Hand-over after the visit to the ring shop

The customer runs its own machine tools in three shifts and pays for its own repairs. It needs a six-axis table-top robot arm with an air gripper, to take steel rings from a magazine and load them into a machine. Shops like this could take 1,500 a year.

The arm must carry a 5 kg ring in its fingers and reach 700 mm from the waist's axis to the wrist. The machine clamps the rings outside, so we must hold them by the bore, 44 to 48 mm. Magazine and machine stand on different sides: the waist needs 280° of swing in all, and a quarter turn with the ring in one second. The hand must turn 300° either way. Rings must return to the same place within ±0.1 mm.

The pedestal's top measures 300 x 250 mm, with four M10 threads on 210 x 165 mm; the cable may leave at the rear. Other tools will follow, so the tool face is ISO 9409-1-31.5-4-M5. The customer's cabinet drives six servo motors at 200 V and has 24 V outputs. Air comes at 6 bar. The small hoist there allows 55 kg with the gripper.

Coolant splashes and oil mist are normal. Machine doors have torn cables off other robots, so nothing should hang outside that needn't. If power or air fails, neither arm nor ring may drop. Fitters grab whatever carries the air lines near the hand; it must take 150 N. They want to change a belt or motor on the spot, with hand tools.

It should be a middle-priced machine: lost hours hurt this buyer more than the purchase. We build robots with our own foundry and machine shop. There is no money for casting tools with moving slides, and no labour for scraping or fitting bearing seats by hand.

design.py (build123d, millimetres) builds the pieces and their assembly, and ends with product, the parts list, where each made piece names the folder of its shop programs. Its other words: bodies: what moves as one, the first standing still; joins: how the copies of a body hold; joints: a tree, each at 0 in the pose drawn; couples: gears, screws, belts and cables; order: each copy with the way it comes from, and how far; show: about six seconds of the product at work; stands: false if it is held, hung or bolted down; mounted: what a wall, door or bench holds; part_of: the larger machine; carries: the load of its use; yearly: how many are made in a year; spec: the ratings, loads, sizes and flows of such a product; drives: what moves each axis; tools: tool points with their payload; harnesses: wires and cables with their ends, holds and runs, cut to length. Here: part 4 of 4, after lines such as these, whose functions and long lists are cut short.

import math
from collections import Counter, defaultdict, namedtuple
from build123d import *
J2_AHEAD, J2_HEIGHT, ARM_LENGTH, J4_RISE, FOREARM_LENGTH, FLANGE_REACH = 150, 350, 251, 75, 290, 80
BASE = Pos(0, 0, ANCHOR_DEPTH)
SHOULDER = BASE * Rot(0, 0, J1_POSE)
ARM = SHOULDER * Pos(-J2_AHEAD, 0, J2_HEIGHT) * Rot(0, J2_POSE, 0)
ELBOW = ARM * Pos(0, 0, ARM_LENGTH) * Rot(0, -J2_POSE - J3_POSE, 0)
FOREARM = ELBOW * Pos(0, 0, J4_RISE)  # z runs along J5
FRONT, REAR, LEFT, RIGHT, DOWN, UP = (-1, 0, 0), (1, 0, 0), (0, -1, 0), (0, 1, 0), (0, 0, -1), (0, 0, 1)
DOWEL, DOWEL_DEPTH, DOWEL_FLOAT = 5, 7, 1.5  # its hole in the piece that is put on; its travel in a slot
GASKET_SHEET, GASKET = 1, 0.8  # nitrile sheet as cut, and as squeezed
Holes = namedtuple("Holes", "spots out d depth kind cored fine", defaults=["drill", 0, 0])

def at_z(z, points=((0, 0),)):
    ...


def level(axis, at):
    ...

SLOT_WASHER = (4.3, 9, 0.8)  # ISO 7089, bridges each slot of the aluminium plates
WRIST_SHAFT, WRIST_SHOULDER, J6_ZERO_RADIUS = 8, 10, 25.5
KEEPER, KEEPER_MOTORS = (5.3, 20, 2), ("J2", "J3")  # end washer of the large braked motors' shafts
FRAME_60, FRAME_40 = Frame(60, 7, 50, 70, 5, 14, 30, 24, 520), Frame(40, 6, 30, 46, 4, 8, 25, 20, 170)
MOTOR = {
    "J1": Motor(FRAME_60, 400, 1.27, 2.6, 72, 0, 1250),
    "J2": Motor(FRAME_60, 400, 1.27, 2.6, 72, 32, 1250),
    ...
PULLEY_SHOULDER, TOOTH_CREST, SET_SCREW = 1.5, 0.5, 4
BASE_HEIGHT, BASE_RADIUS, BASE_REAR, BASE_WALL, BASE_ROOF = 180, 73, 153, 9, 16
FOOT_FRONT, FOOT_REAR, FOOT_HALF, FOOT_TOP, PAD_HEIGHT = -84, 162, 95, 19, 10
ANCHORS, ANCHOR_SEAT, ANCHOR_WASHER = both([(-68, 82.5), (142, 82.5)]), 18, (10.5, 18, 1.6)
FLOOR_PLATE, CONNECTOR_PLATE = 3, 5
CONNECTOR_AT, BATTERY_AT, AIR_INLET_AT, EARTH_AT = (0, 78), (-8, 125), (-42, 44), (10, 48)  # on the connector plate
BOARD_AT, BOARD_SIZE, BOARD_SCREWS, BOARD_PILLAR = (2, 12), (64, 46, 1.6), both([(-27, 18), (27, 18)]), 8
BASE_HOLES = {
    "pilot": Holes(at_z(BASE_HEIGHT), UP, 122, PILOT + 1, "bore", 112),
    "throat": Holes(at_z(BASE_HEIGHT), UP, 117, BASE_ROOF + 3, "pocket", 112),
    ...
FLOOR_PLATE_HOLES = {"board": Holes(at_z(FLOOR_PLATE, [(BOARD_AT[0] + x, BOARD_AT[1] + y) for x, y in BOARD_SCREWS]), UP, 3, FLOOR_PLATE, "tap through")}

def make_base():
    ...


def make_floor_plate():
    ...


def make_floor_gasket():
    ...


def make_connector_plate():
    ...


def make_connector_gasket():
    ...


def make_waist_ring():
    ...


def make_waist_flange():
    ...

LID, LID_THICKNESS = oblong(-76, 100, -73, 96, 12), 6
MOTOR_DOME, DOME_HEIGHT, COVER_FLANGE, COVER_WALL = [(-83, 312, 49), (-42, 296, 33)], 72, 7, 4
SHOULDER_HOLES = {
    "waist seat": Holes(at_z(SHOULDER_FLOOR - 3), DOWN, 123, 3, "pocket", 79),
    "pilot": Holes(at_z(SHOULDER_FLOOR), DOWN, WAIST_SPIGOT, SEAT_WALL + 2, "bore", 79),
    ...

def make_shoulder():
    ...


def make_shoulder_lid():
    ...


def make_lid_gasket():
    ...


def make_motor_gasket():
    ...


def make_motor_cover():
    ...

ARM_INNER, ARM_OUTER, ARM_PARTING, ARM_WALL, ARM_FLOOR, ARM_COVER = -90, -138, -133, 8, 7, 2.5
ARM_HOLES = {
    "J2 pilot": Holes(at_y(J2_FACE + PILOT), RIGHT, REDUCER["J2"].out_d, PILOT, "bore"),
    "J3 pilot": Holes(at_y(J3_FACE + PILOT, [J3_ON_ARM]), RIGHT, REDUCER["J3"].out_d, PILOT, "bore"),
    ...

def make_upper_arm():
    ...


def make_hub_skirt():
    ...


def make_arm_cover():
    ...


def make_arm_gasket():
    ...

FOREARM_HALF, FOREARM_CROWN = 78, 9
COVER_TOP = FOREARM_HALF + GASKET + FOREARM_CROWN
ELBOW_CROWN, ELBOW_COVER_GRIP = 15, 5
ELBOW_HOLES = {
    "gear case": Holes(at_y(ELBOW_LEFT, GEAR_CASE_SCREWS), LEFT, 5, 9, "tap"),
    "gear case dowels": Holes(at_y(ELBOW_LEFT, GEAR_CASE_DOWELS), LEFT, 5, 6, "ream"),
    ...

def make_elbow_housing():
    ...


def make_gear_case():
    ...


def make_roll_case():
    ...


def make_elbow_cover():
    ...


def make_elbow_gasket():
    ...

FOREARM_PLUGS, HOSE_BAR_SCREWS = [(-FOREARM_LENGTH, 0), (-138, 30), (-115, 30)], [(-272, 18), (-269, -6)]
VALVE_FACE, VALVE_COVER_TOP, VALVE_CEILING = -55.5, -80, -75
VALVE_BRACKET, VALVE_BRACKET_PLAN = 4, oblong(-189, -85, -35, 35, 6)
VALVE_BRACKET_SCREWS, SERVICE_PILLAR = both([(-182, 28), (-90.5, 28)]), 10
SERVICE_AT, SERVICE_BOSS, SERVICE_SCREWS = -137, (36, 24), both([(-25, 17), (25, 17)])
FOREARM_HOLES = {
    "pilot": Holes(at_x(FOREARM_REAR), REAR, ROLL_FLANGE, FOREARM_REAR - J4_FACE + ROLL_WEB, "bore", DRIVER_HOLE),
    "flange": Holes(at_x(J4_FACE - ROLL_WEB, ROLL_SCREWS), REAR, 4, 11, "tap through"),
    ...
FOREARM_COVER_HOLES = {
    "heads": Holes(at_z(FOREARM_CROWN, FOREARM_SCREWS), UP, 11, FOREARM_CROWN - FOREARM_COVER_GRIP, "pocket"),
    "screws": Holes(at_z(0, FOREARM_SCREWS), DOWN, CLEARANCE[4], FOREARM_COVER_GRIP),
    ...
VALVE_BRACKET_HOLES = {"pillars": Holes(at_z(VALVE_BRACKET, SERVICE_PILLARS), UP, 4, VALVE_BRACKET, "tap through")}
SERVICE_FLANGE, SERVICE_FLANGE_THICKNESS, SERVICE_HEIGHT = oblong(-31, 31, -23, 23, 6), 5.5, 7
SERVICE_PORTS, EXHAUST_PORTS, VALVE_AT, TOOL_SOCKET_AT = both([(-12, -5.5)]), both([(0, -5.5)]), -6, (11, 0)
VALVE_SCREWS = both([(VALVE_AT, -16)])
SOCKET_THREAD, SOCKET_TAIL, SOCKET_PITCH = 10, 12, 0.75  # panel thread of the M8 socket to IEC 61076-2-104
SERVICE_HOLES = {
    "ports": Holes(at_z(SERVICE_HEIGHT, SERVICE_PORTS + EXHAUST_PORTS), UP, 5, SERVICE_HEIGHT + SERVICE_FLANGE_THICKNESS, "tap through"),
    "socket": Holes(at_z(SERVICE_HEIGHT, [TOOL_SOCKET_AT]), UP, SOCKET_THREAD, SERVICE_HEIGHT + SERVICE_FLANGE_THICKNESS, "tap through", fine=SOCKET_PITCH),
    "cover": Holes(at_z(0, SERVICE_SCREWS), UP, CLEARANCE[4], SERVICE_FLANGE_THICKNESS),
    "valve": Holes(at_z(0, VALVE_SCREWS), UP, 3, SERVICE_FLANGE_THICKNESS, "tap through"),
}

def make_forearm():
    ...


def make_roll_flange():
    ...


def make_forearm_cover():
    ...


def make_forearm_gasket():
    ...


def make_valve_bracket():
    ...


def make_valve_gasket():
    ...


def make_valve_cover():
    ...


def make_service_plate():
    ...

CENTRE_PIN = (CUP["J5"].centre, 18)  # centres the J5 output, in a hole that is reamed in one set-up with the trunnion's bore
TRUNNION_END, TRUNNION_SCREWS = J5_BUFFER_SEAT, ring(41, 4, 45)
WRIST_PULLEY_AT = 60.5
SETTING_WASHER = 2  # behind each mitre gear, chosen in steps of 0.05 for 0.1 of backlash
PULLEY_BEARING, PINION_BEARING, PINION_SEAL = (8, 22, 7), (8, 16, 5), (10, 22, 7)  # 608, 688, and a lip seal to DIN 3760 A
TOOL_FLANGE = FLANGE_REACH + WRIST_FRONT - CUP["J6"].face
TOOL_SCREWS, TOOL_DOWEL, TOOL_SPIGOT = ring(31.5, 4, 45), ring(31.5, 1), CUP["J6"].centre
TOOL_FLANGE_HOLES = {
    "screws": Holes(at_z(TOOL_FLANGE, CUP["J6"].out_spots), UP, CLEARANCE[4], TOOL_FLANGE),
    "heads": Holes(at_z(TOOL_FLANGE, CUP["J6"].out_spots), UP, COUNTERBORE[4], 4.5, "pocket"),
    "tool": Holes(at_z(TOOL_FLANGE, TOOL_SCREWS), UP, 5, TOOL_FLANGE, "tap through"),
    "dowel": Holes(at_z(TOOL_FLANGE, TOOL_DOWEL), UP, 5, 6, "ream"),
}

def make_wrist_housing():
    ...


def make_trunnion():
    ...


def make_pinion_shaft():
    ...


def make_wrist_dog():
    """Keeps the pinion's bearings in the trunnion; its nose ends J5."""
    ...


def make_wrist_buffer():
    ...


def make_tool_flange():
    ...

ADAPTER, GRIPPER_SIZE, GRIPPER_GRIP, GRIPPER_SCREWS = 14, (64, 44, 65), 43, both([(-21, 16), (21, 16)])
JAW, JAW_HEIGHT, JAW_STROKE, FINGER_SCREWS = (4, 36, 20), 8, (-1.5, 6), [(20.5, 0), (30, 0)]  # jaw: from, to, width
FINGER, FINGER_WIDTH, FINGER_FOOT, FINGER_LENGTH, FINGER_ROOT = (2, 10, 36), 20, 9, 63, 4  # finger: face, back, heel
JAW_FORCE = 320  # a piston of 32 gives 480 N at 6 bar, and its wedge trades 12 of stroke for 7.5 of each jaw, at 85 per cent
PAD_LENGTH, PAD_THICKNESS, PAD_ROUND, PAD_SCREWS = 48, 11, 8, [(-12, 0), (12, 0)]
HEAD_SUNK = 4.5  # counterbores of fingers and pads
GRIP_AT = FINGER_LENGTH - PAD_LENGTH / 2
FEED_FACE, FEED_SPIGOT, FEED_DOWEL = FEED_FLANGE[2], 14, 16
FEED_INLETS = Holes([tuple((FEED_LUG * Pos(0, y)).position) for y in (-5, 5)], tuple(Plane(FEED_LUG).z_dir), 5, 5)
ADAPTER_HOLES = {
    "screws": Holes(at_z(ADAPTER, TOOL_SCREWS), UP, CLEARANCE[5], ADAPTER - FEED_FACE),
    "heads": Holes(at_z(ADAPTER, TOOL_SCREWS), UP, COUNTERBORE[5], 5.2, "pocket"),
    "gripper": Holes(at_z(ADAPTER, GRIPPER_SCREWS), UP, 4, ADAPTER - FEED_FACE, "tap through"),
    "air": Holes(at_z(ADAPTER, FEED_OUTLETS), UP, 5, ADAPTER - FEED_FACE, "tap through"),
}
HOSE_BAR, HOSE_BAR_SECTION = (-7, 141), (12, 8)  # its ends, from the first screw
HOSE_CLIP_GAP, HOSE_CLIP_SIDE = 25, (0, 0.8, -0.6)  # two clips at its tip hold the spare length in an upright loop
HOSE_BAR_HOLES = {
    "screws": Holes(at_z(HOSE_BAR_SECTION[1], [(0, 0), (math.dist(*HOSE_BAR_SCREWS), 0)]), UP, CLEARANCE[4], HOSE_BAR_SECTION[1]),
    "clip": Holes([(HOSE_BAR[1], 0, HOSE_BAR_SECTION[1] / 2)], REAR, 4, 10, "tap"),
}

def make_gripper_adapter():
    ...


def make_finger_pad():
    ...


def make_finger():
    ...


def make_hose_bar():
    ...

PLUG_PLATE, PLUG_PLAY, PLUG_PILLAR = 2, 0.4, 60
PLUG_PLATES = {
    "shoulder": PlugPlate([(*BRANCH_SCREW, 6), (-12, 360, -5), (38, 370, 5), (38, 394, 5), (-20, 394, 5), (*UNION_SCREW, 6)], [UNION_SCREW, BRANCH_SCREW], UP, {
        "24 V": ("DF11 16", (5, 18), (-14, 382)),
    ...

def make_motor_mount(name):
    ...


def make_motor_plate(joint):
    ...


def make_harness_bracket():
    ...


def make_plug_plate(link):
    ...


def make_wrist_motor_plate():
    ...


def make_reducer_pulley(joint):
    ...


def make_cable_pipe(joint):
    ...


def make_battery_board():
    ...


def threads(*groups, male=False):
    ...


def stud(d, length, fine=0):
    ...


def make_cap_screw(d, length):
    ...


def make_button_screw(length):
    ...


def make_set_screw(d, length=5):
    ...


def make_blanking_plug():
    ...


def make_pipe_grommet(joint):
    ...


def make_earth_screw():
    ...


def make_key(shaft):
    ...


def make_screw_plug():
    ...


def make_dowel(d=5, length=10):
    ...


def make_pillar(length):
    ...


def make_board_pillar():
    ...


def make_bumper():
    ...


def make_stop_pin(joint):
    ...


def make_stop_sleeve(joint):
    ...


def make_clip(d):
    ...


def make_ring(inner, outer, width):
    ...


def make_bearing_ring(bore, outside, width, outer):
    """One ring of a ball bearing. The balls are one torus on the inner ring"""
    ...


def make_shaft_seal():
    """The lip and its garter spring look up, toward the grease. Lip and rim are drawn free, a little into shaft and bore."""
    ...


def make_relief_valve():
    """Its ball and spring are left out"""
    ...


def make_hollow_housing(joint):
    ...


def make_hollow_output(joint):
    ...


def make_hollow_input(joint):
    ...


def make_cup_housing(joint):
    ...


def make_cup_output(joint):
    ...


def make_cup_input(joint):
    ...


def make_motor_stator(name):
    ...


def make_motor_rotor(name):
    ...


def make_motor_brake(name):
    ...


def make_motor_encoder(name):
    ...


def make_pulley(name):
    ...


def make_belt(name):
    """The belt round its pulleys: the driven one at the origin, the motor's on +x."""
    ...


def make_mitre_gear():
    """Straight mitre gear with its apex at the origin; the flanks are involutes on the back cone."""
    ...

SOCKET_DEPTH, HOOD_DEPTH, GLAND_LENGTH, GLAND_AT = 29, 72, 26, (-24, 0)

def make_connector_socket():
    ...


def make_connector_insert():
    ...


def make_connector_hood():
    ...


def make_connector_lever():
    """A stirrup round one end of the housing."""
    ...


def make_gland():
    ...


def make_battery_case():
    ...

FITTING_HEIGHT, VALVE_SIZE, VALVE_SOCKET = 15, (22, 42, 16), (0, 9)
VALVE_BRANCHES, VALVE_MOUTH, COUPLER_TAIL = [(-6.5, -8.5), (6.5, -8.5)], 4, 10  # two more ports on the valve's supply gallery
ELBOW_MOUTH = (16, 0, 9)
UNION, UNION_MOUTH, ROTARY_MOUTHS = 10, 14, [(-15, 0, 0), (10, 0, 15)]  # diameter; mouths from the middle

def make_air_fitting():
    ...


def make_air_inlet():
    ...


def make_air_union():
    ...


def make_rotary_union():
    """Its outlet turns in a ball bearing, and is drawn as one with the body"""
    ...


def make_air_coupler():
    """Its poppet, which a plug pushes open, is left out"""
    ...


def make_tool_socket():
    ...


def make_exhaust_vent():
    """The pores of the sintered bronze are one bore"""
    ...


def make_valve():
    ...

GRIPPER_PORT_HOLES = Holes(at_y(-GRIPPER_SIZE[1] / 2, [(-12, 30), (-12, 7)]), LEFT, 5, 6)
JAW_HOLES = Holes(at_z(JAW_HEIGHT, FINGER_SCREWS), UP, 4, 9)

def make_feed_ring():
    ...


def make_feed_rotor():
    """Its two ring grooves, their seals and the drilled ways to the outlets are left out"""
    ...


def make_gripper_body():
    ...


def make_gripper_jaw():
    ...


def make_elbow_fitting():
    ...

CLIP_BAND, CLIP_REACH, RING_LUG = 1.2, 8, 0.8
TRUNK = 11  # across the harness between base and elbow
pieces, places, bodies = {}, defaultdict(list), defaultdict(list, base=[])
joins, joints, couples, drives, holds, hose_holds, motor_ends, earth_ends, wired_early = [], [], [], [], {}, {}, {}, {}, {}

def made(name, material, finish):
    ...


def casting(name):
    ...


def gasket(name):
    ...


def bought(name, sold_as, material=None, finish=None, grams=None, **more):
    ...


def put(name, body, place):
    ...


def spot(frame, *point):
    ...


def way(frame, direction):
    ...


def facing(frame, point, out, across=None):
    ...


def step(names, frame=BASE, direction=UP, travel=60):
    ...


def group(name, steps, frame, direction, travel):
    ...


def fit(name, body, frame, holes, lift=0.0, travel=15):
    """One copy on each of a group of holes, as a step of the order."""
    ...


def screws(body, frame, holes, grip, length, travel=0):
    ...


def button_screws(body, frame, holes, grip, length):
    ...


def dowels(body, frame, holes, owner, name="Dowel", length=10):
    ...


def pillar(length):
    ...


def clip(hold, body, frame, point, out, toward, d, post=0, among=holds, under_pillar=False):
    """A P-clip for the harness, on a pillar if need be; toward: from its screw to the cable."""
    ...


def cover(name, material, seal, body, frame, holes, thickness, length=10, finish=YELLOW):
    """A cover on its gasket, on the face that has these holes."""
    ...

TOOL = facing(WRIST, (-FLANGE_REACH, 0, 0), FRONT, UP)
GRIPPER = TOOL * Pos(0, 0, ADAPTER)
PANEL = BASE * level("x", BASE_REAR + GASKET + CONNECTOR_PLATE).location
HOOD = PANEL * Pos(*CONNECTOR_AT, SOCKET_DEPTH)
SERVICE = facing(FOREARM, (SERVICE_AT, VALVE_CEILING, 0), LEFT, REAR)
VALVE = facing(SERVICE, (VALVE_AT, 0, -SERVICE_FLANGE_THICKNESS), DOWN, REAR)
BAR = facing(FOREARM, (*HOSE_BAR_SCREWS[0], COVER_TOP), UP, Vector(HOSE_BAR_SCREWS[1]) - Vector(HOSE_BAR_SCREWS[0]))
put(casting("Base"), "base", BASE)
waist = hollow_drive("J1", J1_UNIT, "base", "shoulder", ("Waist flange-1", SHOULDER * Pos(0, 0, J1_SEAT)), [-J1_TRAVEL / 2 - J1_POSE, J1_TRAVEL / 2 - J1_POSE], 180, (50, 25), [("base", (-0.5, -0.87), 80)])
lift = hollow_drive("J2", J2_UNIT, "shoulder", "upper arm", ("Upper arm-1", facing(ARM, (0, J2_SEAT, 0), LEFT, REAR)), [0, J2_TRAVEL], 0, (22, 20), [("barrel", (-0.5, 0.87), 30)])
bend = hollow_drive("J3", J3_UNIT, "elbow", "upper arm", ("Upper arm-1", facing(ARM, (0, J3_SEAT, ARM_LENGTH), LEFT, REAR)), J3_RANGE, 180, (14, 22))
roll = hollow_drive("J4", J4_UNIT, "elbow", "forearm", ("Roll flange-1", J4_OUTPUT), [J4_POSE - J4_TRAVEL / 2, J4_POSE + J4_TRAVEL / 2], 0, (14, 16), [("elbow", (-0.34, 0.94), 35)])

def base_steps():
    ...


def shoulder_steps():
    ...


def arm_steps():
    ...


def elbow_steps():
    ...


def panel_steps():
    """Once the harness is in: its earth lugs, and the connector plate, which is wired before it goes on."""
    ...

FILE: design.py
def closing_steps():
    floor = BASE * Pos(0, 0, PAD_HEIGHT - GASKET - FLOOR_PLATE)
    posts = FLOOR_PLATE_HOLES["board"]
    post = bought("Board pillar", "male-female hexagon standoff M3 x 8 + 4, brass", "brass", "brass", 2, threads=stud(3, 4) + threads(Holes(at_z(BOARD_PILLAR), UP, 3, 6)))
    board = put(made("Battery board", "FR4", "green plastic"), "base", floor * Pos(*BOARD_AT, FLOOR_PLATE + BOARD_PILLAR))
    bench = [{"put": [put(made("Floor plate", "mild steel S235", "black paint"), "base", floor)]}, fit(post, "base", floor, posts), step(board), screws("base", floor, posts, BOARD_PILLAR + BOARD_SIZE[2], 6)]
    bench.append(step(put(gasket("Floor gasket"), "base", floor * Pos(0, 0, FLOOR_PLATE))))
    steps = [*group("floor set", bench, BASE, DOWN, 50), screws("base", BASE, BASE_HOLES["floor"], FLOOR_PLATE + GASKET, 10)]

    # The two couplers give air to other tools. Each is screwed in with its hose on, and the hose is then pushed into the valve.
    coupler = bought("Air coupler", "quick air coupler socket, self-sealing, M8 stud with a barb for 3 mm hose, 10 bar", "brass", "chrome", 40, threads=stud(8, 4))
    plugs, ports = FOREARM_COVER_HOLES["plugs"], SERVICE_HOLES["ports"]
    steps.append(fit(coupler, "forearm", FOREARM, plugs._replace(spots=plugs.spots[1:]), FOREARM_HALF + GASKET))
    bracket = FOREARM * level("y", VALVE_FACE).location
    steps += [
        step(put(made("Valve bracket", "mild steel S235", "zinc steel"), "forearm", bracket), bracket, UP, 20),
        button_screws("forearm", bracket, Holes(at_z(0, VALVE_BRACKET_SCREWS), UP, 4, 0), VALVE_BRACKET, 10),
        fit(pillar(SERVICE_PILLAR), "forearm", bracket, VALVE_BRACKET_HOLES["pillars"]),
        step(put(gasket("Valve gasket"), "forearm", bracket), bracket, UP, 20),
    ]
    valve = "manifold solenoid valve 5/2, two coils, stays put without power, both outlets and both exhausts in its gasketed face, 24 V DC 1 W, supply gallery with three push-in ports 3 mm"
    socket = f"circular panel socket M8, 4 pins, 30 V 3 A, front mounting thread M{SOCKET_THREAD} x {SOCKET_PITCH}"
    bench = [
        {"put": [put(made("Service plate", "aluminium 6061-T6", "aluminium"), "forearm", SERVICE)]},
        step(put(bought("Air valve", valve, "aluminium", "light grey plastic", 45), "forearm", VALVE), VALVE),
        screws("forearm", VALVE, Holes([(0, y, 0) for _, y in VALVE_SCREWS], UP, 3, 0), VALVE_SIZE[2], 20),
        fit(bought("Air fitting", "push-in pneumatic fitting M5, 4 mm tube, round body, 10 bar", "brass", "nickel", 3, threads=stud(5, 4)), "forearm", SERVICE, ports._replace(spots=ports.spots[:2])),
        fit(bought("Exhaust vent", "sintered bronze breather vent M5, flush", "bronze", "brass", 0.6, threads=stud(5, 5)), "forearm", SERVICE, ports._replace(spots=ports.spots[2:])),
        fit(bought("Tool socket", socket, "brass", "nickel", 7, threads=stud(SOCKET_THREAD, SOCKET_TAIL, SOCKET_PITCH)), "forearm", SERVICE, SERVICE_HOLES["socket"]),
    ]
    steps += [*group("valve set", bench, FOREARM, LEFT, 30), step(put(casting("Valve cover"), "forearm", FOREARM), FOREARM, LEFT, 45)]
    steps.append(screws("forearm", SERVICE, Holes(at_z(0, SERVICE_SCREWS), UP, 4, 0), VALVE_CEILING - VALVE_COVER_TOP, 18))

    for name, body, frame, holes, grip in (("Motor", "shoulder", SHOULDER, SHOULDER_HOLES["cover"], COVER_FLANGE - 1), ("Elbow", "elbow", ELBOW, ELBOW_HOLES["cover"], ELBOW_COVER_GRIP)):
        face = holes.spots[0][1]
        steps.append(step(put(gasket(f"{name} gasket"), body, frame * level("y", face + GASKET_SHEET).location), frame, RIGHT, 70))
        steps += [step(put(casting(f"{name} cover"), body, frame * Pos(0, face + GASKET, 0)), frame, RIGHT, 70), screws(body, frame, holes, grip + GASKET, 12)]
    steps.append(button_screws("forearm", FOREARM, FOREARM_HOLES["side screw"], 0, 10))
    steps.append(fit(bought("Hole plug", "ISO4026 M5x5"), "elbow", ELBOW, ELBOW_HOLES["equipment"], -1.8))
    steps += cover("Shoulder lid", "aluminium 5052-H32", "Lid gasket", "shoulder", SHOULDER, SHOULDER_HOLES["lid"], LID_THICKNESS, 16)
    steps += cover("Arm cover", "aluminium 5052-H32", "Arm gasket", "upper arm", ARM, ARM_HOLES["cover"], ARM_COVER)
    return steps

def gripper_steps():
    sold_as = f"parallel air gripper, two jaws on a wedge hook, double-acting pneumatic cylinder of bore 32, stroke 15, {JAW_FORCE} N a jaw at 6 bar, M5 ports"
    body = put(bought("Gripper body", sold_as, "aluminium", "#b8b6a8 paint", 430, threads=threads(GRIPPER_PORT_HOLES)), "hand", GRIPPER)
    unit, fingers = [body], []
    for name, turn in (("upper jaw", 0), ("lower jaw", 180)):
        frame = GRIPPER * Pos(0, 0, GRIPPER_SIZE[2]) * Rot(0, 0, turn)
        unit.append(put(bought("Gripper jaw", sold_as, "steel", "blackened steel", 80, threads=threads(JAW_HOLES)), name, frame))
        finger = put(made("Finger", "steel C45", "blackened steel"), name, frame * Pos(0, 0, JAW_HEIGHT))
        back = facing(frame, (FINGER[1], 0, JAW_HEIGHT + GRIP_AT), REAR, UP)
        pad = put(made("Finger pad", "phenolic laminate", "#a86c40 plastic"), name, back)
        fingers += [step(finger, frame), screws(name, frame, JAW_HOLES, FINGER_FOOT - HEAD_SUNK, 12)]
        fingers += [step(pad, back, UP, 30), screws(name, back, Holes(at_z(0, PAD_SCREWS), UP, 4, 0), PAD_THICKNESS - HEAD_SUNK, 14)]
        joints.append({"name": name, "type": "slide", "on": "hand", "moves": name, "at": spot(frame), "axis": way(frame, REAR), "range": JAW_STROKE})
        drives.append({"joint": name, "by": [body, unit[-1]], "rated": JAW_FORCE, "peak": JAW_FORCE, "speed": 80})
    fitting = bought("Elbow fitting", "push-in pneumatic swivel elbow M5, 4 mm tube, 10 bar", "PBT-GF30", "white plastic", 4, threads=stud(5, 4))
    elbows = [put(fitting, "hand", facing(GRIPPER, port, LEFT, FRONT)) for port in GRIPPER_PORT_HOLES.spots]
    sold_as = "rotary air feed-through for a tool flange ISO 9409-1-31.5, two passages, endless, M5 inlets, outlets with face O-rings, 10 bar"
    feed = [
        put(bought("Feed-through rotor", sold_as, "aluminium", "black anodised", 50), "hand", TOOL),
        put(bought("Feed-through ring", sold_as, "aluminium", "black anodised", 45, threads=threads(FEED_INLETS)), "wrist", TOOL),
    ]
    straight = bought("Hand fitting", "push-in pneumatic fitting M5, 4 mm tube, light plastic body, 10 bar", "PBT-GF30", "black plastic", 1.5, threads=stud(5, 4))
    tip = Vector(*HOSE_BAR_HOLES["clip"].spots)
    return [
        dowels("hand", TOOL * Pos(0, 0, -TOOL_FLANGE), TOOL_FLANGE_HOLES["dowel"], "Tool flange-1", "Tool dowel", FEED_DOWEL),
        step(feed, TOOL),
        step(put(made("Gripper adapter", "aluminium 6061-T6", "black anodised"), "hand", TOOL), TOOL),
        screws("hand", TOOL, Holes(at_z(0, TOOL_SCREWS), UP, 5, 0), ADAPTER - ADAPTER_HOLES["heads"].depth, 16),
        fit(straight, "wrist", TOOL, FEED_INLETS),
        fit(straight, "hand", TOOL, ADAPTER_HOLES["air"]),
        step(unit, TOOL),
        screws("hand", TOOL, ADAPTER_HOLES["gripper"], GRIPPER_GRIP, 50),
        *fingers,
        step(elbows, GRIPPER, LEFT, 15),
        step(put(made("Hose bar", "steel C45", "dark grey paint"), "forearm", BAR), BAR),
        screws("forearm", FOREARM, Holes(at_z(COVER_TOP, HOSE_BAR_SCREWS), UP, 4, 0), HOSE_BAR_SECTION[1], 16),
        *clip("rise", "forearm", BAR, tuple(tip), REAR, HOSE_CLIP_SIDE, 10, among=hose_holds, under_pillar=True),
        *clip("fall", "forearm", BAR, tuple(tip + Vector(REAR) * 2 * CLIP_BAND), REAR, HOSE_CLIP_SIDE, 10, HOSE_CLIP_GAP, hose_holds),
    ]


anchor_seats, from_behind = Holes(at_z(ANCHOR_SEAT, ANCHORS), UP, 10, 0), [[0, 0, 40], [300, 0, 0]]
washers = {"put": fit(bought("Anchor washer", "small plain washer for M10, 10.5 x 18 x 1.6", "steel", "zinc steel", 2), "base", BASE, anchor_seats)["put"], "path": from_behind}
anchors = {"put": screws("base", BASE, anchor_seats, ANCHOR_WASHER[2], 30)["put"], "path": from_behind}
pieces["Cap screw M10x30"]["hosted"] = True
order = [*base_steps(), *shoulder_steps(), *arm_steps(), *elbow_steps(), *panel_steps(), *closing_steps(), *gripper_steps(), washers, anchors]


# ---------------------------------------------------------------- wiring, inside the arm
# All comes from the controller's cabinet through the base's connector. Its stop circuit cuts servo power, lets the brakes of J2 to J6 close,
# and shorts the J1 motor's windings, which stops the waist.
#   200 V three-phase, one amplifier channel a motor: J1 and J2 2.6 A, J3 2 A on AWG22; J4 1.4 A, J5 and J6 0.9 A on AWG24; peaks three times that
#   24 V brake outputs: J2 to J6, 0.3 A each on an AWG26 pair of its own, in the motors' power plugs
#   5 V, 0.6 A: shared out to the six encoders by the battery board; each answers on a pair of its own, whose screen has a pin at both ends
#   6 V from four AA cells, under 1 mA: through the board's fuse and diode, keeps the encoders' counts
#   24 V outputs and inputs: the valve's two coils, 0.05 A, and the tool socket, 0.1 A, free for two jaw switches
#   earth: the insert's leading PE contact, 2.5 mm2 to a welded splice, and from there a wire of its own to base, connector plate, each link and each motor
#   air at 6 bar: check valve in the base inlet, two unions, valve, service plate, hoses, feed-through, both sides of the gripper's piston; out by the plate's two vents;
#     the valve's supply gallery also feeds the two couplers
# Three harnesses meet in plug pairs under the shoulder's lid and behind the elbow's cover, so a belt or a link comes off with the nearest pairs parted.
# They cross each joint along its axis as greased, fine-stranded wires in a loose braid, and are clamped with the joint at mid travel.
# Twist in degrees a metre, on the straight stretch alone: J1 620, J2 620, J3 640, J4 860. The 3 mm hose bears 670, the screened pairs 870 and the thinner ones in the forearm 1000;
# at J4 the hose turns freely in its rotary union.
# The gripper's hoses hang from the bar to the feed-through's ring, and so follow J5 alone; two short ones turn with the hand.
ENCODER_FEEDS = {f"J{k}": (3 * k, 3 * k + 1, 3 * k + 2) for k in range(1, 7)}  # pins of the board's plug: 5 V, ground, backup
THREADED_FIRST = {"fitted_in_place": True}  # bare hose ends are threaded, and then pushed into their fittings
HOSE, SUPPLY_HOSE = {"kind": "black PU hose 4x2.5", "d": 4}, {"kind": "black PU hose 3x2", "d": 3}
ENCODER_PAIR, THIN_PAIR = {"kind": "2x0.14 screened twisted pair robot cable", "d": 2.3}, {"kind": "2x0.08 screened twisted pair robot cable", "d": 2}
CONTACTS = {"200 V": range(1, 19), "24 V": range(31, 48), "5 V": range(49, 69)}  # of the base's insert; 19 to 30 stay empty, between power and signals
# What each harness serves, by the first word of an end's name.
SERVES = {"Base": ("base", "plate", "board", "shoulder", "J1", "J2"), "Upper arm": ("arm", "elbow", "J3", "J4"), "Forearm": ("forearm", "valve", "tool", "J5", "J6")}


def through(frame, *points):
    return [spot(frame, *point) for point in points]


def end_on(copy, by, frame, point, out, **more):
    return {"on": copy, "by": by, "at": spot(frame, *point), "out": way(frame, out), **more}


def served_ends(harness):
    """The motors, earth points and halves of plug pairs at which one of the three harnesses ends."""
    ends = {name: end for name, end in (motor_ends | earth_ends).items() if name.split()[0] in SERVES[harness]}
    for (link, plate), near, far in zip(PLUG_PLATES.items(), SERVES, list(SERVES)[1:]):
        if harness in (near, far):
            name, (out, other) = f"{link.title()} plug plate", (plate.near, far) if harness == near else (-Vector(plate.near), near)
            (frame,) = places[name]
            for pair, (housing, _, at) in plate.plugs.items():
                ends[f"{link} {pair}"] = end_on(f"{name}-1", housing, frame, at, out, row=way(frame, RIGHT), mates=f"{other}.{link} {pair}")
    return ends


def arm_circuits():
    """The wires and the cables of the three harnesses."""
    wires, cables, taken = defaultdict(list), defaultdict(list), Counter()
    contacts = {volts: (f"base plug.{pin}" for pin in pins) for volts, pins in CONTACTS.items()}

    def stages(start, end, pair):
        """A conductor's two ends in each harness that it passes."""
        for harness, link in zip(SERVES, [*PLUG_PLATES, None]):
            if end.startswith(SERVES[harness]):
                yield harness, start, end
                return
            taken[link, pair] += 1
            pin = f"{link} {pair}.{taken[link, pair]}"
            yield harness, start, pin
            start = pin

    def wire(net, start, end, kind, amps=0, pair=None):
        pair = pair or ("wrist power" if end.startswith(SERVES["Forearm"]) else "elbow power")
        for harness, *ends in stages(start, end, pair):
            wires[harness].append([net, *ends, kind, amps])

    wires["Base"].append(["PE", "base plug.PE", "earth splice.1", "2.5 mm2 flex green-yellow"])
    for end in earth_ends:
        wire("PE", "earth splice.1", f"{end}.1", ("1.5 mm2 flex" if end == "base earth" else "AWG20 PTFE flex") + " green-yellow")
    for pin, net, colour in ((1, "+5V", "red"), (2, "GND", "black")):
        wire(net, next(contacts["5 V"]), f"board.{pin}", f"AWG24 PTFE {colour}", 0.6)
    for joint, feeds in ENCODER_FEEDS.items():
        motor = MOTOR.get(joint, MOTOR["Wrist"])
        size = "AWG22 PTFE flex" if motor.frame is FRAME_60 else "AWG24 PTFE flex"
        for pin, (phase, colour) in enumerate(zip("UVW", ("red", "white", "black")), 1):
            wire(f"{joint} {phase}", next(contacts["200 V"]), f"{joint} power.{pin}", f"{size} {colour}", motor.amps)
        wire("PE", "earth splice.1", f"{joint} power.4", f"{size} green-yellow")
        for pin, pole, colour in ((5, "24V", "yellow"), (6, "0V", "blue")) * bool(motor.brake):
            wire(f"{joint} brake {pole}", next(contacts["24 V"]), f"{joint} power.{pin}", f"AWG26 PTFE flex {colour}", 0.3, "24 V")
        for pin, (feed, net, colour) in enumerate(zip(feeds, ("+5V", "GND", "VBACKUP"), ("red", "black", "orange")), 1):
            wire(net, f"board.{feed}", f"{joint} encoder.{pin}", f"AWG28 PTFE flex {colour}", 0.1, "encoders")
        lengths = defaultdict(list)
        for net, pin, colour in (("data+", 4, "blue"), ("data-", 5, "white"), ("screen", 6, "screen")):
            for harness, *ends in stages(next(contacts["5 V"]), f"{joint} encoder.{pin}", "encoders"):
                plugs, pins = zip(*(end.split(".") for end in ends))
                lengths[harness, plugs].append([f"{joint} {net}", *pins, colour, 0.02])
        for (harness, (start, end)), cores in lengths.items():
            cables[harness].append({**(THIN_PAIR if harness == "Forearm" else ENCODER_PAIR), "from": start, "to": end, "cores": cores})
    for end, nets in (("valve coil", VALVE_SIGNALS), ("tool plug", TOOL_SIGNALS)):
        for pin, (net, colour) in enumerate(nets.items(), 1):
            wire(net, next(contacts["24 V"]), f"{end}.{pin}", f"AWG26 PTFE flex {colour}", 0.1, "24 V")
    for harness, start, end in zip(SERVES, AIR_WAY, AIR_WAY[1:]):
        cables[harness].append({**SUPPLY_HOSE, "from": start, "to": end})
    return {harness: {"wires": wires[harness], "cables": cables[harness]} for harness in SERVES}


def arm_harness(name, ends, held_at, runs):
    return {"name": name, "after": wired_early.get(name, WIRED_AFTER), "ends": served_ends(name) | ends, "holds": {hold: holds[hold] for hold in held_at}, "runs": runs, **arm_circuits()[name]}


def braided(*via):
    return {"via": via, "cover": "braid"}


VALVE_SIGNALS = {"valve open": "red", "valve 0V": "black", "valve shut": "white"}
TOOL_SIGNALS = {"tool 24V": "brown", "jaws shut": "white", "tool 0V": "blue", "jaws open": "black"}
TOOL_PLUG = {"on": "Forearm-1", "by": "JST SM 4", "at": spot(FOREARM, -98, -34, 0), "row": way(FOREARM, RIGHT)}
AIR_WAY = ["air inlet", "air union", "rotary union", "valve inlet"]
WIRED_AFTER = bend.grommets[-1]["put"][0]
(AIR_UNION,), (ROTARY_UNION,) = places["Air union"], places["Rotary union"]
base_harness = arm_harness(
    "Base",
    {
        "base plug": end_on("Connector socket-1", "heavy-duty", PANEL, (-20, CONNECTOR_AT[1], SOCKET_DEPTH - 14), DOWN, drawn="Connector insert-1", amps=10, mm2=2.5),
        "earth splice": {"by": "splice", "at": spot(BASE, 92, -24, 38), "along": REAR},
        "board": {"board": "Battery board-1", "ref": "J2"},
        "air inlet": end_on("Air inlet-1", "fitting", PANEL, (*AIR_INLET_AT, -12), DOWN, **THREADED_FIRST),
        "air union": end_on("Air union-1", "fitting", AIR_UNION, (UNION_MOUTH, 0, 0), REAR, **THREADED_FIRST),
    },
    ["base", "shoulder", "J2 branch"],
    [
        ["base plug", 200, *through(BASE, (140, -28, 80), (118, -46, 100), (90, -50, 92), (72, -51, 60)), "base"],
        ["air inlet", 140, *through(BASE, (118, -44, 40), (92, -48, 38), (68, -51, 46)), "base"],
        ["base", 62, *through(BASE, (58, -40, 44), (72, -27, 38)), "earth splice"],
        ["earth splice", 84, *through(BASE, (124, -14, 42), (130, 10, 50)), "base earth"],
        ["earth splice", 78, *through(BASE, (128, -28, 42), (144, -22, 47)), "plate earth"],
        ["base", 85, *through(BASE, (22, -22, 58), (20, -8, 74), (29, -1, 80)), "J1 power"],
        ["base", 70, *through(BASE, (20, -22, 52), (28, -2, 56)), "J1 encoder"],
        ["base", 130, *through(BASE, (0, -26, 52), (-25, -6, 58), (-8, 8, 60), (8, 1, 45)), "board"],
        braided("base", 325, *through(BASE, (12, -20, 60), (2, -4, 78), (0, 0, 95), (0, 0, 260)), "shoulder"),
        braided("shoulder", 140, *through(SHOULDER, (10, -2, 374), (28, 12, 358), (26, 42, 350), (2, 64, 360)), "J2 branch"),
        ["J2 branch", 100, *through(SHOULDER, (-10, 76, 305), (-18, 88, 282)), "J2 power"],
        braided("J2 branch", 135, *through(SHOULDER, (-15, 78, 312), (-22, 101, 296), (-27, 134, 285)), "J2 encoder"),
        ["shoulder", 105, *through(SHOULDER, (-8, -14, 380), (14, -44, 381)), "shoulder earth"],
        ["shoulder", 120, *through(SHOULDER, (6, 2, 374), (20, 18, 360), (8, 40, 357)), "air union"],
        *(["shoulder", length, f"shoulder {pair}"] for pair, length in zip(PLUG_PLATES["shoulder"].plugs, (55, 50, 56, 68))),
    ],
)
upper_arm_harness = arm_harness(
    "Upper arm",
    {
        "air union": end_on("Air union-1", "fitting", AIR_UNION, (-UNION_MOUTH, 0, 0), FRONT, **THREADED_FIRST),
        "rotary union": end_on("Rotary union-1", "fitting", ROTARY_UNION, ROTARY_MOUTHS[1], UP, **THREADED_FIRST),
    },
    ["barrel", "arm low", "arm high", "elbow"],
    [
        *([f"shoulder {pair}", length, "barrel"] for pair, length in zip(PLUG_PLATES["shoulder"].plugs, (100, 112, 128, 148))),
        ["air union", 57, "barrel"],
        braided("barrel", 350, *through(SHOULDER, (-122, 82, 372), (-145, 74, 356), (-150, 55, 350), (-150, -95, 350)), *through(ARM, (0, -116, 20), (4, -123, 62)), "arm low"),
        ["arm low", 36, "arm high"],
        ["arm high", 60, "arm earth"],
        braided("arm high", 456, *through(ARM, (0, -129, 221), (0, -122, 245), (0, -105, ARM_LENGTH)), *through(ELBOW, (0, 6, 0), (0, 95, 0), (20, 116, 20), (42, 92, 34), (49, 62, 39)), "elbow"),
        ["elbow", 95, *through(ELBOW, (44, 58, 30), (26, 52, 6)), "J3 power"],
        braided("elbow", 135, *through(ELBOW, (46, 58, 32), (28, 74, 8), (22, 92, -10), (36, 103, -8)), "J3 encoder"),
        ["elbow", 137, *through(ELBOW, (56, 62, 46), (58, 106, 45), (69, 120, 55)), "J4 power"],
        ["elbow", 148, *through(ELBOW, (62, 76, 42), (88, 104, 49), (104, 116, 59)), "J4 encoder"],
        ["elbow", 140, *through(ELBOW, (50, 62, 38), (49, 92, 40), (32, 113, 45)), "elbow earth"],
        ["elbow", 82, *through(ELBOW, (58, 47, 48), (76, 50, 55), (93, 40, 61)), "rotary union"],
        ["elbow", 118, *through(ELBOW, (51, 88, 40), (64, 103, 39)), "elbow 24 V"],
        ["elbow", 112, *through(ELBOW, (56, 80, 36), (75, 98, 37)), "elbow wrist power"],
        ["elbow", 135, *through(ELBOW, (58, 82, 32), (84, 104, 33)), "elbow encoders"],
    ],
)
forearm_harness = arm_harness(
    "Forearm",
    {
        "rotary union": end_on("Rotary union-1", "fitting", ROTARY_UNION, ROTARY_MOUTHS[0], FRONT, **THREADED_FIRST),
        "valve inlet": end_on("Air valve-1", "fitting", VALVE, (0, 0, VALVE_SIZE[2] + VALVE_MOUTH), UP, **THREADED_FIRST),
        "valve coil": end_on("Air valve-1", "JST PH 3", VALVE, (*VALVE_SOCKET, VALVE_SIZE[2]), UP, row=way(VALVE, REAR)),
        "tool plug": {**TOOL_PLUG, "out": way(FOREARM, DOWN), "mates": "Tool lead.plug"},
    },
    ["roll", "forearm"],
    [
        *([f"elbow {pair}", length, *through(ELBOW, (128, 28, 64)), "roll"] for pair, length in zip(PLUG_PLATES["elbow"].plugs, (115, 100, 92))),
        braided("roll", 230, *through(FOREARM, (20, 0, 1.5), (-88, 0, 1.5)), "forearm"),
        ["rotary union", 192, *through(FOREARM, (20, 0, -4), (-88, 0, -4)), "forearm"],
        ["forearm", 90, *through(FOREARM, (-138, 14, 26)), "J5 power"],
        ["forearm", 90, *through(FOREARM, (-142, 18, -6), (-142, 26, -30)), "J5 encoder"],
        ["forearm", 90, *through(FOREARM, (-138, -14, -26)), "J6 power"],
        ["forearm", 90, *through(FOREARM, (-142, -2, 18), (-140, -18, 34)), "J6 encoder"],
        ["forearm", 70, *through(FOREARM, (-142, 16, -10)), "forearm earth"],
        ["forearm", 86, *through(FOREARM, (-145, -12, 0)), "valve inlet"],
        ["forearm", 86, *through(FOREARM, (-140, -12, -14)), "valve coil"],
        ["forearm", 85, *through(FOREARM, (-130, -14, -22), (-108, -30, -34)), "tool plug"],
    ],
)
tool_lead = {
    "name": "Tool lead",
    "after": WIRED_AFTER,
    "ends": {
        "plug": {**TOOL_PLUG, "out": way(FOREARM, UP), "mates": "Forearm.tool plug"},
        "socket": end_on("Tool socket-1", "lead", SERVICE, (*TOOL_SOCKET_AT, SERVICE_HEIGHT - SOCKET_TAIL), DOWN, pitch=1.5, row=way(SERVICE, REAR)),
    },
    "runs": [["plug", 100, *through(FOREARM, (-106, -32, 33), (-124, -40, 16)), "socket"]],
    "wires": [[net, f"plug.{pin}", f"socket.{pin}", f"AWG26 PTFE {colour}", 0.1] for pin, (net, colour) in enumerate(TOOL_SIGNALS.items(), 1)],
}
battery_lead = {
    "name": "Battery lead",
    "after": WIRED_AFTER,
    "ends": {"cells": end_on("Battery case-1", "JST XH 2", PANEL, (*BATTERY_AT, 0), DOWN, row=RIGHT), "board": {"board": "Battery board-1", "ref": "J1"}},
    "holds": {"wall": {"by": "tape", "on": "Base-1", "at": spot(BASE, 95, BASE_RADIUS - BASE_WALL - 1.6, 90), "along": FRONT}},
    "runs": [{"via": ["cells", 145, *through(BASE, (134, 0, 124), (132, 28, 132), (124, 50, 96)), "wall", 140, *through(BASE, (55, 56, 82), (22, 32, 62)), "board"], "cover": "twisted"}],
    "wires": [["+6V", "cells.1", "board.1", "AWG24 red", 0.01], ["GND", "cells.2", "board.2", "AWG24 black", 0.01]],
}
controller_cable = {
    "name": "Controller cable",
    "ends": {
        "hood": end_on("Connector socket-1", "heavy-duty", HOOD, (*GLAND_AT, HOOD_DEPTH + GLAND_LENGTH), UP, drawn="Connector gland-1", amps=10),
        "cabinet": {"by": "open", "at": spot(BASE, 300, 60, 0), "out": [0.6, -0.8, 0]},
    },
    "runs": [["hood", 170, *through(BASE, (326, -14, 69), (340, 5, 38), (326, 35, 8)), "cabinet"]],
    "cables": [{"kind": "black flexible robot connection cable", "d": 16, "from": "hood", "to": "cabinet", "amps": 2.6}],
}
spare_loop = through(FOREARM, (-226, -112, -84), (-250, -112, -100), (-277, -114, -92), (-290, -116, -62), (-290, -119, -26), (-284, -122, 8), (-272, -124, 38))
high_loop = through(FOREARM, (-214, -116, 110), (-180, -122, 122), (-168, -142, 124), (-186, -158, 120), (-216, -158, 106))
fall = through(FOREARM, (-266, -168, 35), (-285, -170, -20), (-302, -152, -64), (-320, -112, -96), (-336, -68, -112), (-352, -26, -112))


def fitting_ends(name, piece, numbers, mouth=(0, 0, FITTING_HEIGHT), out=UP):
    return {f"{name} {k}": end_on(f"{piece}-{number}", "fitting", places[piece][number - 1], mouth, out, **THREADED_FIRST) for k, number in enumerate(numbers, 1)}


gripper_hoses = {
    "name": "Gripper hoses",
    "ends": fitting_ends("port", "Air fitting", (1, 2)) | fitting_ends("inlet", "Hand fitting", (1, 2)),
    "holds": {
        **hose_holds,
        "gather": {"at": spot(FOREARM, -196, -114, -30), "along": way(FOREARM, (-0.6, 0, -0.8))},
        "spread": {"at": spot(FOREARM, -368, -1, -91), "along": way(FOREARM, (-0.6, 0.1, 0.8))},
    },
    "runs": [
        ["port 1", 68, "gather"],
        ["port 2", 75, "gather"],
        {"via": ["gather", 320, *spare_loop, "rise", 180, *high_loop, "fall", 385, *fall, "spread"], "cover": "spiral"},
        ["spread", 43, "inlet 1"],
        ["spread", 43, "inlet 2"],
    ],
    "cables": [{**HOSE, "from": f"port {k}", "to": f"inlet {k}"} for k in (1, 2)],
}
hand_hoses = [
    {
        "name": name,
        "ends": fitting_ends("outlet", "Hand fitting", [k + 2]) | fitting_ends("gripper", "Elbow fitting", [k], ELBOW_MOUTH, REAR),
        "runs": [["outlet 1", length, *through(GRIPPER, *points), "gripper 1"]],
        "cables": [{**HOSE, "from": "outlet 1", "to": "gripper 1"}],
    }
    for k, (name, length, points) in enumerate([("Closing hose", 118, [(-24, 27, 33), (-42, 0, 32)]), ("Opening hose", 112, [(-26, 26, 28), (-42, 0, 14)])], 1)
]
coupler_ways = [
    ("Front coupler hose", 148, [(-146, -30, 8), (-136, -6, 12), (-134, 18, 22), (-138, 29, 44)]),
    ("Rear coupler hose", 150, [(-130, -30, 12), (-108, -10, 20), (-104, 16, 26), (-115, 29, 44)]),
]
coupler_hoses = [
    {
        "name": name,
        "after": WIRED_AFTER,
        "ends": fitting_ends("gallery", "Air valve", [1], (*branch, VALVE_SIZE[2] + VALVE_MOUTH)) | fitting_ends("coupler", "Air coupler", [k], (0, 0, -COUPLER_TAIL), DOWN),
        "runs": [["gallery 1", length, *through(FOREARM, *points), "coupler 1"]],
        "cables": [{**SUPPLY_HOSE, "from": "gallery 1", "to": "coupler 1"}],
    }
    for k, (branch, (name, length, points)) in enumerate(zip(VALVE_BRANCHES, coupler_ways), 1)
]
harnesses = [base_harness, upper_arm_harness, forearm_harness, tool_lead, battery_lead, controller_cable, gripper_hoses, *hand_hoses, *coupler_hoses]


def copies(name, shape):
    return [place * shape for place in places[name]]


if __name__ == "__main__":
    assembly = Compound(children=[
        *copies("Arm cover", make_arm_cover()),  # Arm cover
        *copies("Arm gasket", make_arm_gasket()),  # Arm gasket
        *copies("Base", make_base()),  # Base
        *copies("Battery board", make_battery_board()),  # Battery board
        *copies("Connector gasket", make_connector_gasket()),  # Connector gasket
        *copies("Connector plate", make_connector_plate()),  # Connector plate
        *copies("Elbow cover", make_elbow_cover()),  # Elbow cover
        *copies("Elbow gasket", make_elbow_gasket()),  # Elbow gasket
        *copies("Elbow housing", make_elbow_housing()),  # Elbow housing
        *copies("Elbow plug plate", make_plug_plate("elbow")),  # Elbow plug plate
        *copies("Finger", make_finger()),  # Finger
        *copies("Finger pad", make_finger_pad()),  # Finger pad
        *copies("Floor gasket", make_floor_gasket()),  # Floor gasket
        *copies("Floor plate", make_floor_plate()),  # Floor plate
        *copies("Forearm", make_forearm()),  # Forearm
        *copies("Forearm cover", make_forearm_cover()),  # Forearm cover
        *copies("Forearm gasket", make_forearm_gasket()),  # Forearm gasket
        *copies("Gear case", make_gear_case()),  # Gear case
        *copies("Gripper adapter", make_gripper_adapter()),  # Gripper adapter
        *copies("Harness bracket", make_harness_bracket()),  # Harness bracket
        *copies("Hose bar", make_hose_bar()),  # Hose bar
        *copies("Hub skirt", make_hub_skirt()),  # Hub skirt
        *copies("J1 cable pipe", make_cable_pipe("J1")),  # J1 cable pipe
        *copies("J1 motor plate", make_motor_plate("J1")),  # J1 motor plate
        *copies("J1 reducer pulley", make_reducer_pulley("J1")),  # J1 reducer pulley
        *copies("J2 cable pipe", make_cable_pipe("J2")),  # J2 cable pipe
        *copies("J2 motor plate", make_motor_plate("J2")),  # J2 motor plate
        *copies("J2 reducer pulley", make_reducer_pulley("J2")),  # J2 reducer pulley
        *copies("J3 cable pipe", make_cable_pipe("J3")),  # J3 cable pipe
        *copies("J3 motor mount", make_motor_mount("J3")),  # J3 motor mount
        *copies("J3 motor plate", make_motor_plate("J3")),  # J3 motor plate
        *copies("J3 reducer pulley", make_reducer_pulley("J3")),  # J3 reducer pulley
        *copies("J4 cable pipe", make_cable_pipe("J4")),  # J4 cable pipe
        *copies("J4 motor mount", make_motor_mount("J4")),  # J4 motor mount
        *copies("J4 motor plate", make_motor_plate("J4")),  # J4 motor plate
        *copies("J4 reducer pulley", make_reducer_pulley("J4")),  # J4 reducer pulley
        *copies("Lid gasket", make_lid_gasket()),  # Lid gasket
        *copies("Main motor mount", make_motor_mount("Main")),  # Main motor mount
        *copies("Motor cover", make_motor_cover()),  # Motor cover
        *copies("Motor gasket", make_motor_gasket()),  # Motor gasket
        *copies("Pinion shaft", make_pinion_shaft()),  # Pinion shaft
        *copies("Roll case", make_roll_case()),  # Roll case
        *copies("Roll flange", make_roll_flange()),  # Roll flange
        *copies("Service plate", make_service_plate()),  # Service plate
        *copies("Shoulder", make_shoulder()),  # Shoulder
        *copies("Shoulder lid", make_shoulder_lid()),  # Shoulder lid
        *copies("Shoulder plug plate", make_plug_plate("shoulder")),  # Shoulder plug plate
        *copies("Tool flange", make_tool_flange()),  # Tool flange
        *copies("Trunnion", make_trunnion()),  # Trunnion
        *copies("Upper arm", make_upper_arm()),  # Upper arm
        *copies("Valve bracket", make_valve_bracket()),  # Valve bracket
        *copies("Valve cover", make_valve_cover()),  # Valve cover
        *copies("Valve gasket", make_valve_gasket()),  # Valve gasket
        *copies("Waist flange", make_waist_flange()),  # Waist flange
        *copies("Waist ring", make_waist_ring()),  # Waist ring
        *copies("Wrist buffer", make_wrist_buffer()),  # Wrist buffer
        *copies("Wrist dog", make_wrist_dog()),  # Wrist dog
        *copies("Wrist housing", make_wrist_housing()),  # Wrist housing
        *copies("Wrist motor plate", make_wrist_motor_plate()),  # Wrist motor plate
        *copies("Air coupler", make_air_coupler()),  # Air coupler
        *copies("Air fitting", make_air_fitting()),  # Air fitting
        *copies("Air inlet", make_air_inlet()),  # Air inlet
        *copies("Air union", make_air_union()),  # Air union
        *copies("Air valve", make_valve()),  # Air valve
        *copies("Anchor washer", make_ring(*ANCHOR_WASHER)),  # Anchor washer
        *copies("Battery case", make_battery_case()),  # Battery case
        *copies("Blanking plug", make_blanking_plug()),  # Blanking plug
        *copies("Board pillar", make_board_pillar()),  # Board pillar
        *copies("Centre pin", make_dowel(*CENTRE_PIN)),  # Centre pin
        *copies("Connector gland", make_gland()),  # Connector gland
        *copies("Connector hood", make_connector_hood()),  # Connector hood
        *copies("Connector insert", make_connector_insert()),  # Connector insert
        *copies("Connector lever", make_connector_lever()),  # Connector lever
        *copies("Connector socket", make_connector_socket()),  # Connector socket
        *copies("Dowel", make_dowel()),  # Dowel
        *copies("Earth screw", make_earth_screw()),  # Earth screw
        *copies("Elbow fitting", make_elbow_fitting()),  # Elbow fitting
        *copies("Exhaust vent", make_exhaust_vent()),  # Exhaust vent
        *copies("Feed-through ring", make_feed_ring()),  # Feed-through ring
        *copies("Feed-through rotor", make_feed_rotor()),  # Feed-through rotor
        *copies("Gripper body", make_gripper_body()),  # Gripper body
        *copies("Gripper jaw", make_gripper_jaw()),  # Gripper jaw
        *copies("Hand fitting", make_air_fitting()),  # Hand fitting
        *copies("Harness clip 10", make_clip(10)),  # Harness clip 10
        *copies("Harness clip 11", make_clip(TRUNK)),  # Harness clip 11
        *copies("Harness clip 5", make_clip(5)),  # Harness clip 5
        *copies("Harness clip 8", make_clip(8)),  # Harness clip 8
        *copies("Hole plug", make_set_screw(5)),  # Hole plug
        *copies("J1 belt", make_belt("J1")),  # J1 belt
        *copies("J1 motor encoder", make_motor_encoder("J1")),  # J1 motor encoder
        *copies("J1 motor rotor", make_motor_rotor("J1")),  # J1 motor rotor
        *copies("J1 motor stator", make_motor_stator("J1")),  # J1 motor stator
        *copies("J1 pipe grommet", make_pipe_grommet("J1")),  # J1 pipe grommet
        *copies("J1 reducer housing", make_hollow_housing("J1")),  # J1 reducer housing
        *copies("J1 reducer output", make_hollow_output("J1")),  # J1 reducer output
        *copies("J1 stop", make_stop_pin("J1")),  # J1 stop
        *copies("J1 stop sleeve", make_stop_sleeve("J1")),  # J1 stop sleeve
        *copies("J1 wave generator", make_hollow_input("J1")),  # J1 wave generator
        *copies("J2 belt", make_belt("J2")),  # J2 belt
        *copies("J2 motor brake", make_motor_brake("J2")),  # J2 motor brake
        *copies("J2 motor encoder", make_motor_encoder("J2")),  # J2 motor encoder
        *copies("J2 motor rotor", make_motor_rotor("J2")),  # J2 motor rotor
        *copies("J2 motor stator", make_motor_stator("J2")),  # J2 motor stator
        *copies("J2 pipe grommet", make_pipe_grommet("J2")),  # J2 pipe grommet

        *copies("J2 reducer housing", make_hollow_housing("J2")),  # J2 reducer housing
        *copies("J2 reducer output", make_hollow_output("J2")),  # J2 reducer output
        *copies("J2 stop", make_bumper()),  # J2 stop
        *copies("J2 wave generator", make_hollow_input("J2")),  # J2 wave generator
        *copies("J3 belt", make_belt("J3")),  # J3 belt
        *copies("J3 motor brake", make_motor_brake("J3")),  # J3 motor brake
        *copies("J3 motor encoder", make_motor_encoder("J3")),  # J3 motor encoder
        *copies("J3 motor rotor", make_motor_rotor("J3")),  # J3 motor rotor
        *copies("J3 motor stator", make_motor_stator("J3")),  # J3 motor stator
        *copies("J3 pipe grommet", make_pipe_grommet("J3")),  # J3 pipe grommet
        *copies("J3 reducer housing", make_hollow_housing("J3")),  # J3 reducer housing
        *copies("J3 reducer output", make_hollow_output("J3")),  # J3 reducer output
        *copies("J3 stop", make_stop_pin("J3")),  # J3 stop
        *copies("J3 stop sleeve", make_stop_sleeve("J3")),  # J3 stop sleeve
        *copies("J3 wave generator", make_hollow_input("J3")),  # J3 wave generator
        *copies("J4 belt", make_belt("J4")),  # J4 belt
        *copies("J4 motor brake", make_motor_brake("J4")),  # J4 motor brake
        *copies("J4 motor encoder", make_motor_encoder("J4")),  # J4 motor encoder
        *copies("J4 motor rotor", make_motor_rotor("J4")),  # J4 motor rotor
        *copies("J4 motor stator", make_motor_stator("J4")),  # J4 motor stator
        *copies("J4 pipe grommet", make_pipe_grommet("J4")),  # J4 pipe grommet
        *copies("J4 reducer housing", make_hollow_housing("J4")),  # J4 reducer housing
        *copies("J4 reducer output", make_hollow_output("J4")),  # J4 reducer output
        *copies("J4 wave generator", make_hollow_input("J4")),  # J4 wave generator
        *copies("J5 reducer housing", make_cup_housing("J5")),  # J5 reducer housing
        *copies("J5 reducer output", make_cup_output("J5")),  # J5 reducer output
        *copies("J5 wave generator", make_cup_input("J5")),  # J5 wave generator
        *copies("J6 reducer housing", make_cup_housing("J6")),  # J6 reducer housing
        *copies("J6 reducer output", make_cup_output("J6")),  # J6 reducer output
        *copies("J6 wave generator", make_cup_input("J6")),  # J6 wave generator
        *copies("Keeper washer", make_ring(*KEEPER)),  # Keeper washer
        *copies("Key 3", make_key(WRIST_SHAFT)),  # Key 3
        *copies("Key 5", make_key(FRAME_60.shaft)),  # Key 5
        *copies("Mitre gear", make_mitre_gear()),  # Mitre gear
        *copies("Motor pulley", make_pulley("Motor pulley")),  # Motor pulley
        *copies("Pillar 10", make_pillar(10)),  # Pillar 10
        *copies("Pillar 20", make_pillar(20)),  # Pillar 20
        *copies("Pillar 25", make_pillar(25)),  # Pillar 25
        *copies("Pillar 30", make_pillar(30)),  # Pillar 30
        *copies("Pillar 35", make_pillar(35)),  # Pillar 35
        *copies("Pillar 60", make_pillar(PLUG_PILLAR)),  # Pillar 60
        *copies("Pillar 80", make_pillar(80)),  # Pillar 80
        *copies("Pinion bearing inner ring", make_bearing_ring(*PINION_BEARING, False)),  # Pinion bearing inner ring
        *copies("Pinion bearing outer ring", make_bearing_ring(*PINION_BEARING, True)),  # Pinion bearing outer ring
        *copies("Pinion seal", make_shaft_seal()),  # Pinion seal
        *copies("Pulley bearing inner ring", make_bearing_ring(*PULLEY_BEARING, False)),  # Pulley bearing inner ring
        *copies("Pulley bearing outer ring", make_bearing_ring(*PULLEY_BEARING, True)),  # Pulley bearing outer ring
        *copies("Relief valve", make_relief_valve()),  # Relief valve
        *copies("Roll motor pulley", make_pulley("Roll motor pulley")),  # Roll motor pulley
        *copies("Rotary union", make_rotary_union()),  # Rotary union
        *copies("Setting washer", make_ring(8.1, WRIST_SHOULDER, SETTING_WASHER)),  # Setting washer
        *copies("Slot washer", make_ring(*SLOT_WASHER)),  # Slot washer
        *copies("Spacer", make_ring(8.1, WRIST_SHOULDER, WRIST_PULLEY_AT + TRUNNION_END)),  # Spacer
        *copies("Tool dowel", make_dowel(DOWEL, FEED_DOWEL)),  # Tool dowel
        *copies("Tool socket", make_tool_socket()),  # Tool socket
        *copies("Trunnion bearing inner ring", make_bearing_ring(50, 65, 7, False)),  # Trunnion bearing inner ring
        *copies("Trunnion bearing outer ring", make_bearing_ring(50, 65, 7, True)),  # Trunnion bearing outer ring
        *copies("Wrist belt", make_belt("Wrist")),  # Wrist belt
        *copies("Wrist driven pulley", make_pulley("Wrist driven pulley")),  # Wrist driven pulley
        *copies("Wrist motor brake", make_motor_brake("Wrist")),  # Wrist motor brake
        *copies("Wrist motor encoder", make_motor_encoder("Wrist")),  # Wrist motor encoder
        *copies("Wrist motor rotor", make_motor_rotor("Wrist")),  # Wrist motor rotor
        *copies("Wrist motor stator", make_motor_stator("Wrist")),  # Wrist motor stator
        *copies("Wrist pulley", make_pulley("Wrist pulley")),  # Wrist pulley
        *copies("Button screw M4x10", make_button_screw(10)),  # Button screw M4x10
        *copies("Button screw M4x12", make_button_screw(12)),  # Button screw M4x12
        *copies("Button screw M4x16", make_button_screw(16)),  # Button screw M4x16
        *copies("Cap screw M10x30", make_cap_screw(10, 30)),  # Cap screw M10x30
        *copies("Cap screw M3x12", make_cap_screw(3, 12)),  # Cap screw M3x12
        *copies("Cap screw M3x14", make_cap_screw(3, 14)),  # Cap screw M3x14
        *copies("Cap screw M3x18", make_cap_screw(3, 18)),  # Cap screw M3x18
        *copies("Cap screw M3x20", make_cap_screw(3, 20)),  # Cap screw M3x20
        *copies("Cap screw M3x6", make_cap_screw(3, 6)),  # Cap screw M3x6
        *copies("Cap screw M4x10", make_cap_screw(4, 10)),  # Cap screw M4x10
        *copies("Cap screw M4x12", make_cap_screw(4, 12)),  # Cap screw M4x12
        *copies("Cap screw M4x14", make_cap_screw(4, 14)),  # Cap screw M4x14
        *copies("Cap screw M4x16", make_cap_screw(4, 16)),  # Cap screw M4x16
        *copies("Cap screw M4x18", make_cap_screw(4, 18)),  # Cap screw M4x18
        *copies("Cap screw M4x22", make_cap_screw(4, 22)),  # Cap screw M4x22
        *copies("Cap screw M4x30", make_cap_screw(4, 30)),  # Cap screw M4x30
        *copies("Cap screw M4x50", make_cap_screw(4, 50)),  # Cap screw M4x50
        *copies("Cap screw M4x8", make_cap_screw(4, 8)),  # Cap screw M4x8
        *copies("Cap screw M5x12", make_cap_screw(5, 12)),  # Cap screw M5x12
        *copies("Cap screw M5x16", make_cap_screw(5, 16)),  # Cap screw M5x16
        *copies("Cap screw M5x20", make_cap_screw(5, 20)),  # Cap screw M5x20
        *copies("Cap screw M5x22", make_cap_screw(5, 22)),  # Cap screw M5x22
        *copies("Cap screw M5x25", make_cap_screw(5, 25)),  # Cap screw M5x25
        *copies("Cap screw M5x50", make_cap_screw(5, 50)),  # Cap screw M5x50
        *copies("Screw plug", make_screw_plug()),  # Screw plug
        *copies("Set screw", make_set_screw(SET_SCREW, SET_SCREW)),  # Set screw
    ])

product = {
    "name": "Six-axis industrial robot arm, 5 kg, 700 mm reach",
    "yearly": 1500,
    "pieces": pieces,
    "bodies": dict(bodies),
    "joins": joins,
    "joints": joints,
    "couples": couples,
    "drives": drives,
    "tools": [{"on": "Gripper body-1", "at": spot(GRIPPER, 0, 0, GRIPPER_SIZE[2] + JAW_HEIGHT + GRIP_AT), "payload_kg": 5}],  # the middle of the pads
    "carries": [{"on": ["Finger-1", "Finger-2"], "newtons": 49}],
    "harnesses": harnesses,
    "order": order,
    "stands": False,
    "mounted": ["Base-1", *anchors["put"]],
    "part_of": "machine-loading cell, bolted to its pedestal",
    "show": [
        {"move": {"J1": 50, "J2": 50, "J3": -60, "J4": 90, "J5": 73, "upper jaw": -1.5, "lower jaw": -1.5}, "seconds": 1.3},
        {"move": {"J2": 80, "J3": -70, "J5": 53}, "seconds": 0.7},
        {"move": {"upper jaw": 5.5, "lower jaw": 5.5}, "seconds": 0.3},
        {"move": {"J2": 50, "J3": -60, "J5": 73}, "seconds": 0.6},
        {"move": {"J1": -115, "J2": 70, "J3": -95, "J4": 0, "J5": 30, "J6": 270}, "seconds": 1.6},
        {"move": {"upper jaw": -1.5, "lower jaw": -1.5}, "seconds": 0.3},
        {"move": {"J1": 0, "J2": 0, "J3": 0, "J4": 0, "J5": 0, "J6": 0, "upper jaw": 0, "lower jaw": 0}, "seconds": 1.4},
    ],
    "spec": {
        "grams": 46200,
        "mates": [["Tool flange-1", "PCD 31.5"]],
        "loads": [{"on": "Hose bar-1", "newtons": 150, "way": way(BAR, DOWN), "at": spot(BAR, HOSE_BAR[1] - 2, 0, HOSE_BAR_SECTION[1])}],
        "flows": [
            *({"of": "air", "bar": 6, "in": spot(SERVICE, *port, -SERVICE_FLANGE_THICKNESS - 3), "out": spot(SERVICE, *port, SERVICE_HEIGHT + FITTING_HEIGHT - 2), "bore": 2} for port in SERVICE_PORTS),
            *({"of": "air", "bar": 6, "in": spot(SERVICE, *port, -SERVICE_FLANGE_THICKNESS - 3), "out": spot(SERVICE, *port, SERVICE_HEIGHT - 1), "bore": 2} for port in EXHAUST_PORTS),
            *({"of": "air", "bar": 6, "in": spot(place * Pos(-2, 0, 0), *ELBOW_MOUTH), "out": spot(place, 0, 0, -5), "bore": 1.5} for place in places["Elbow fitting"]),
        ],
    },
}
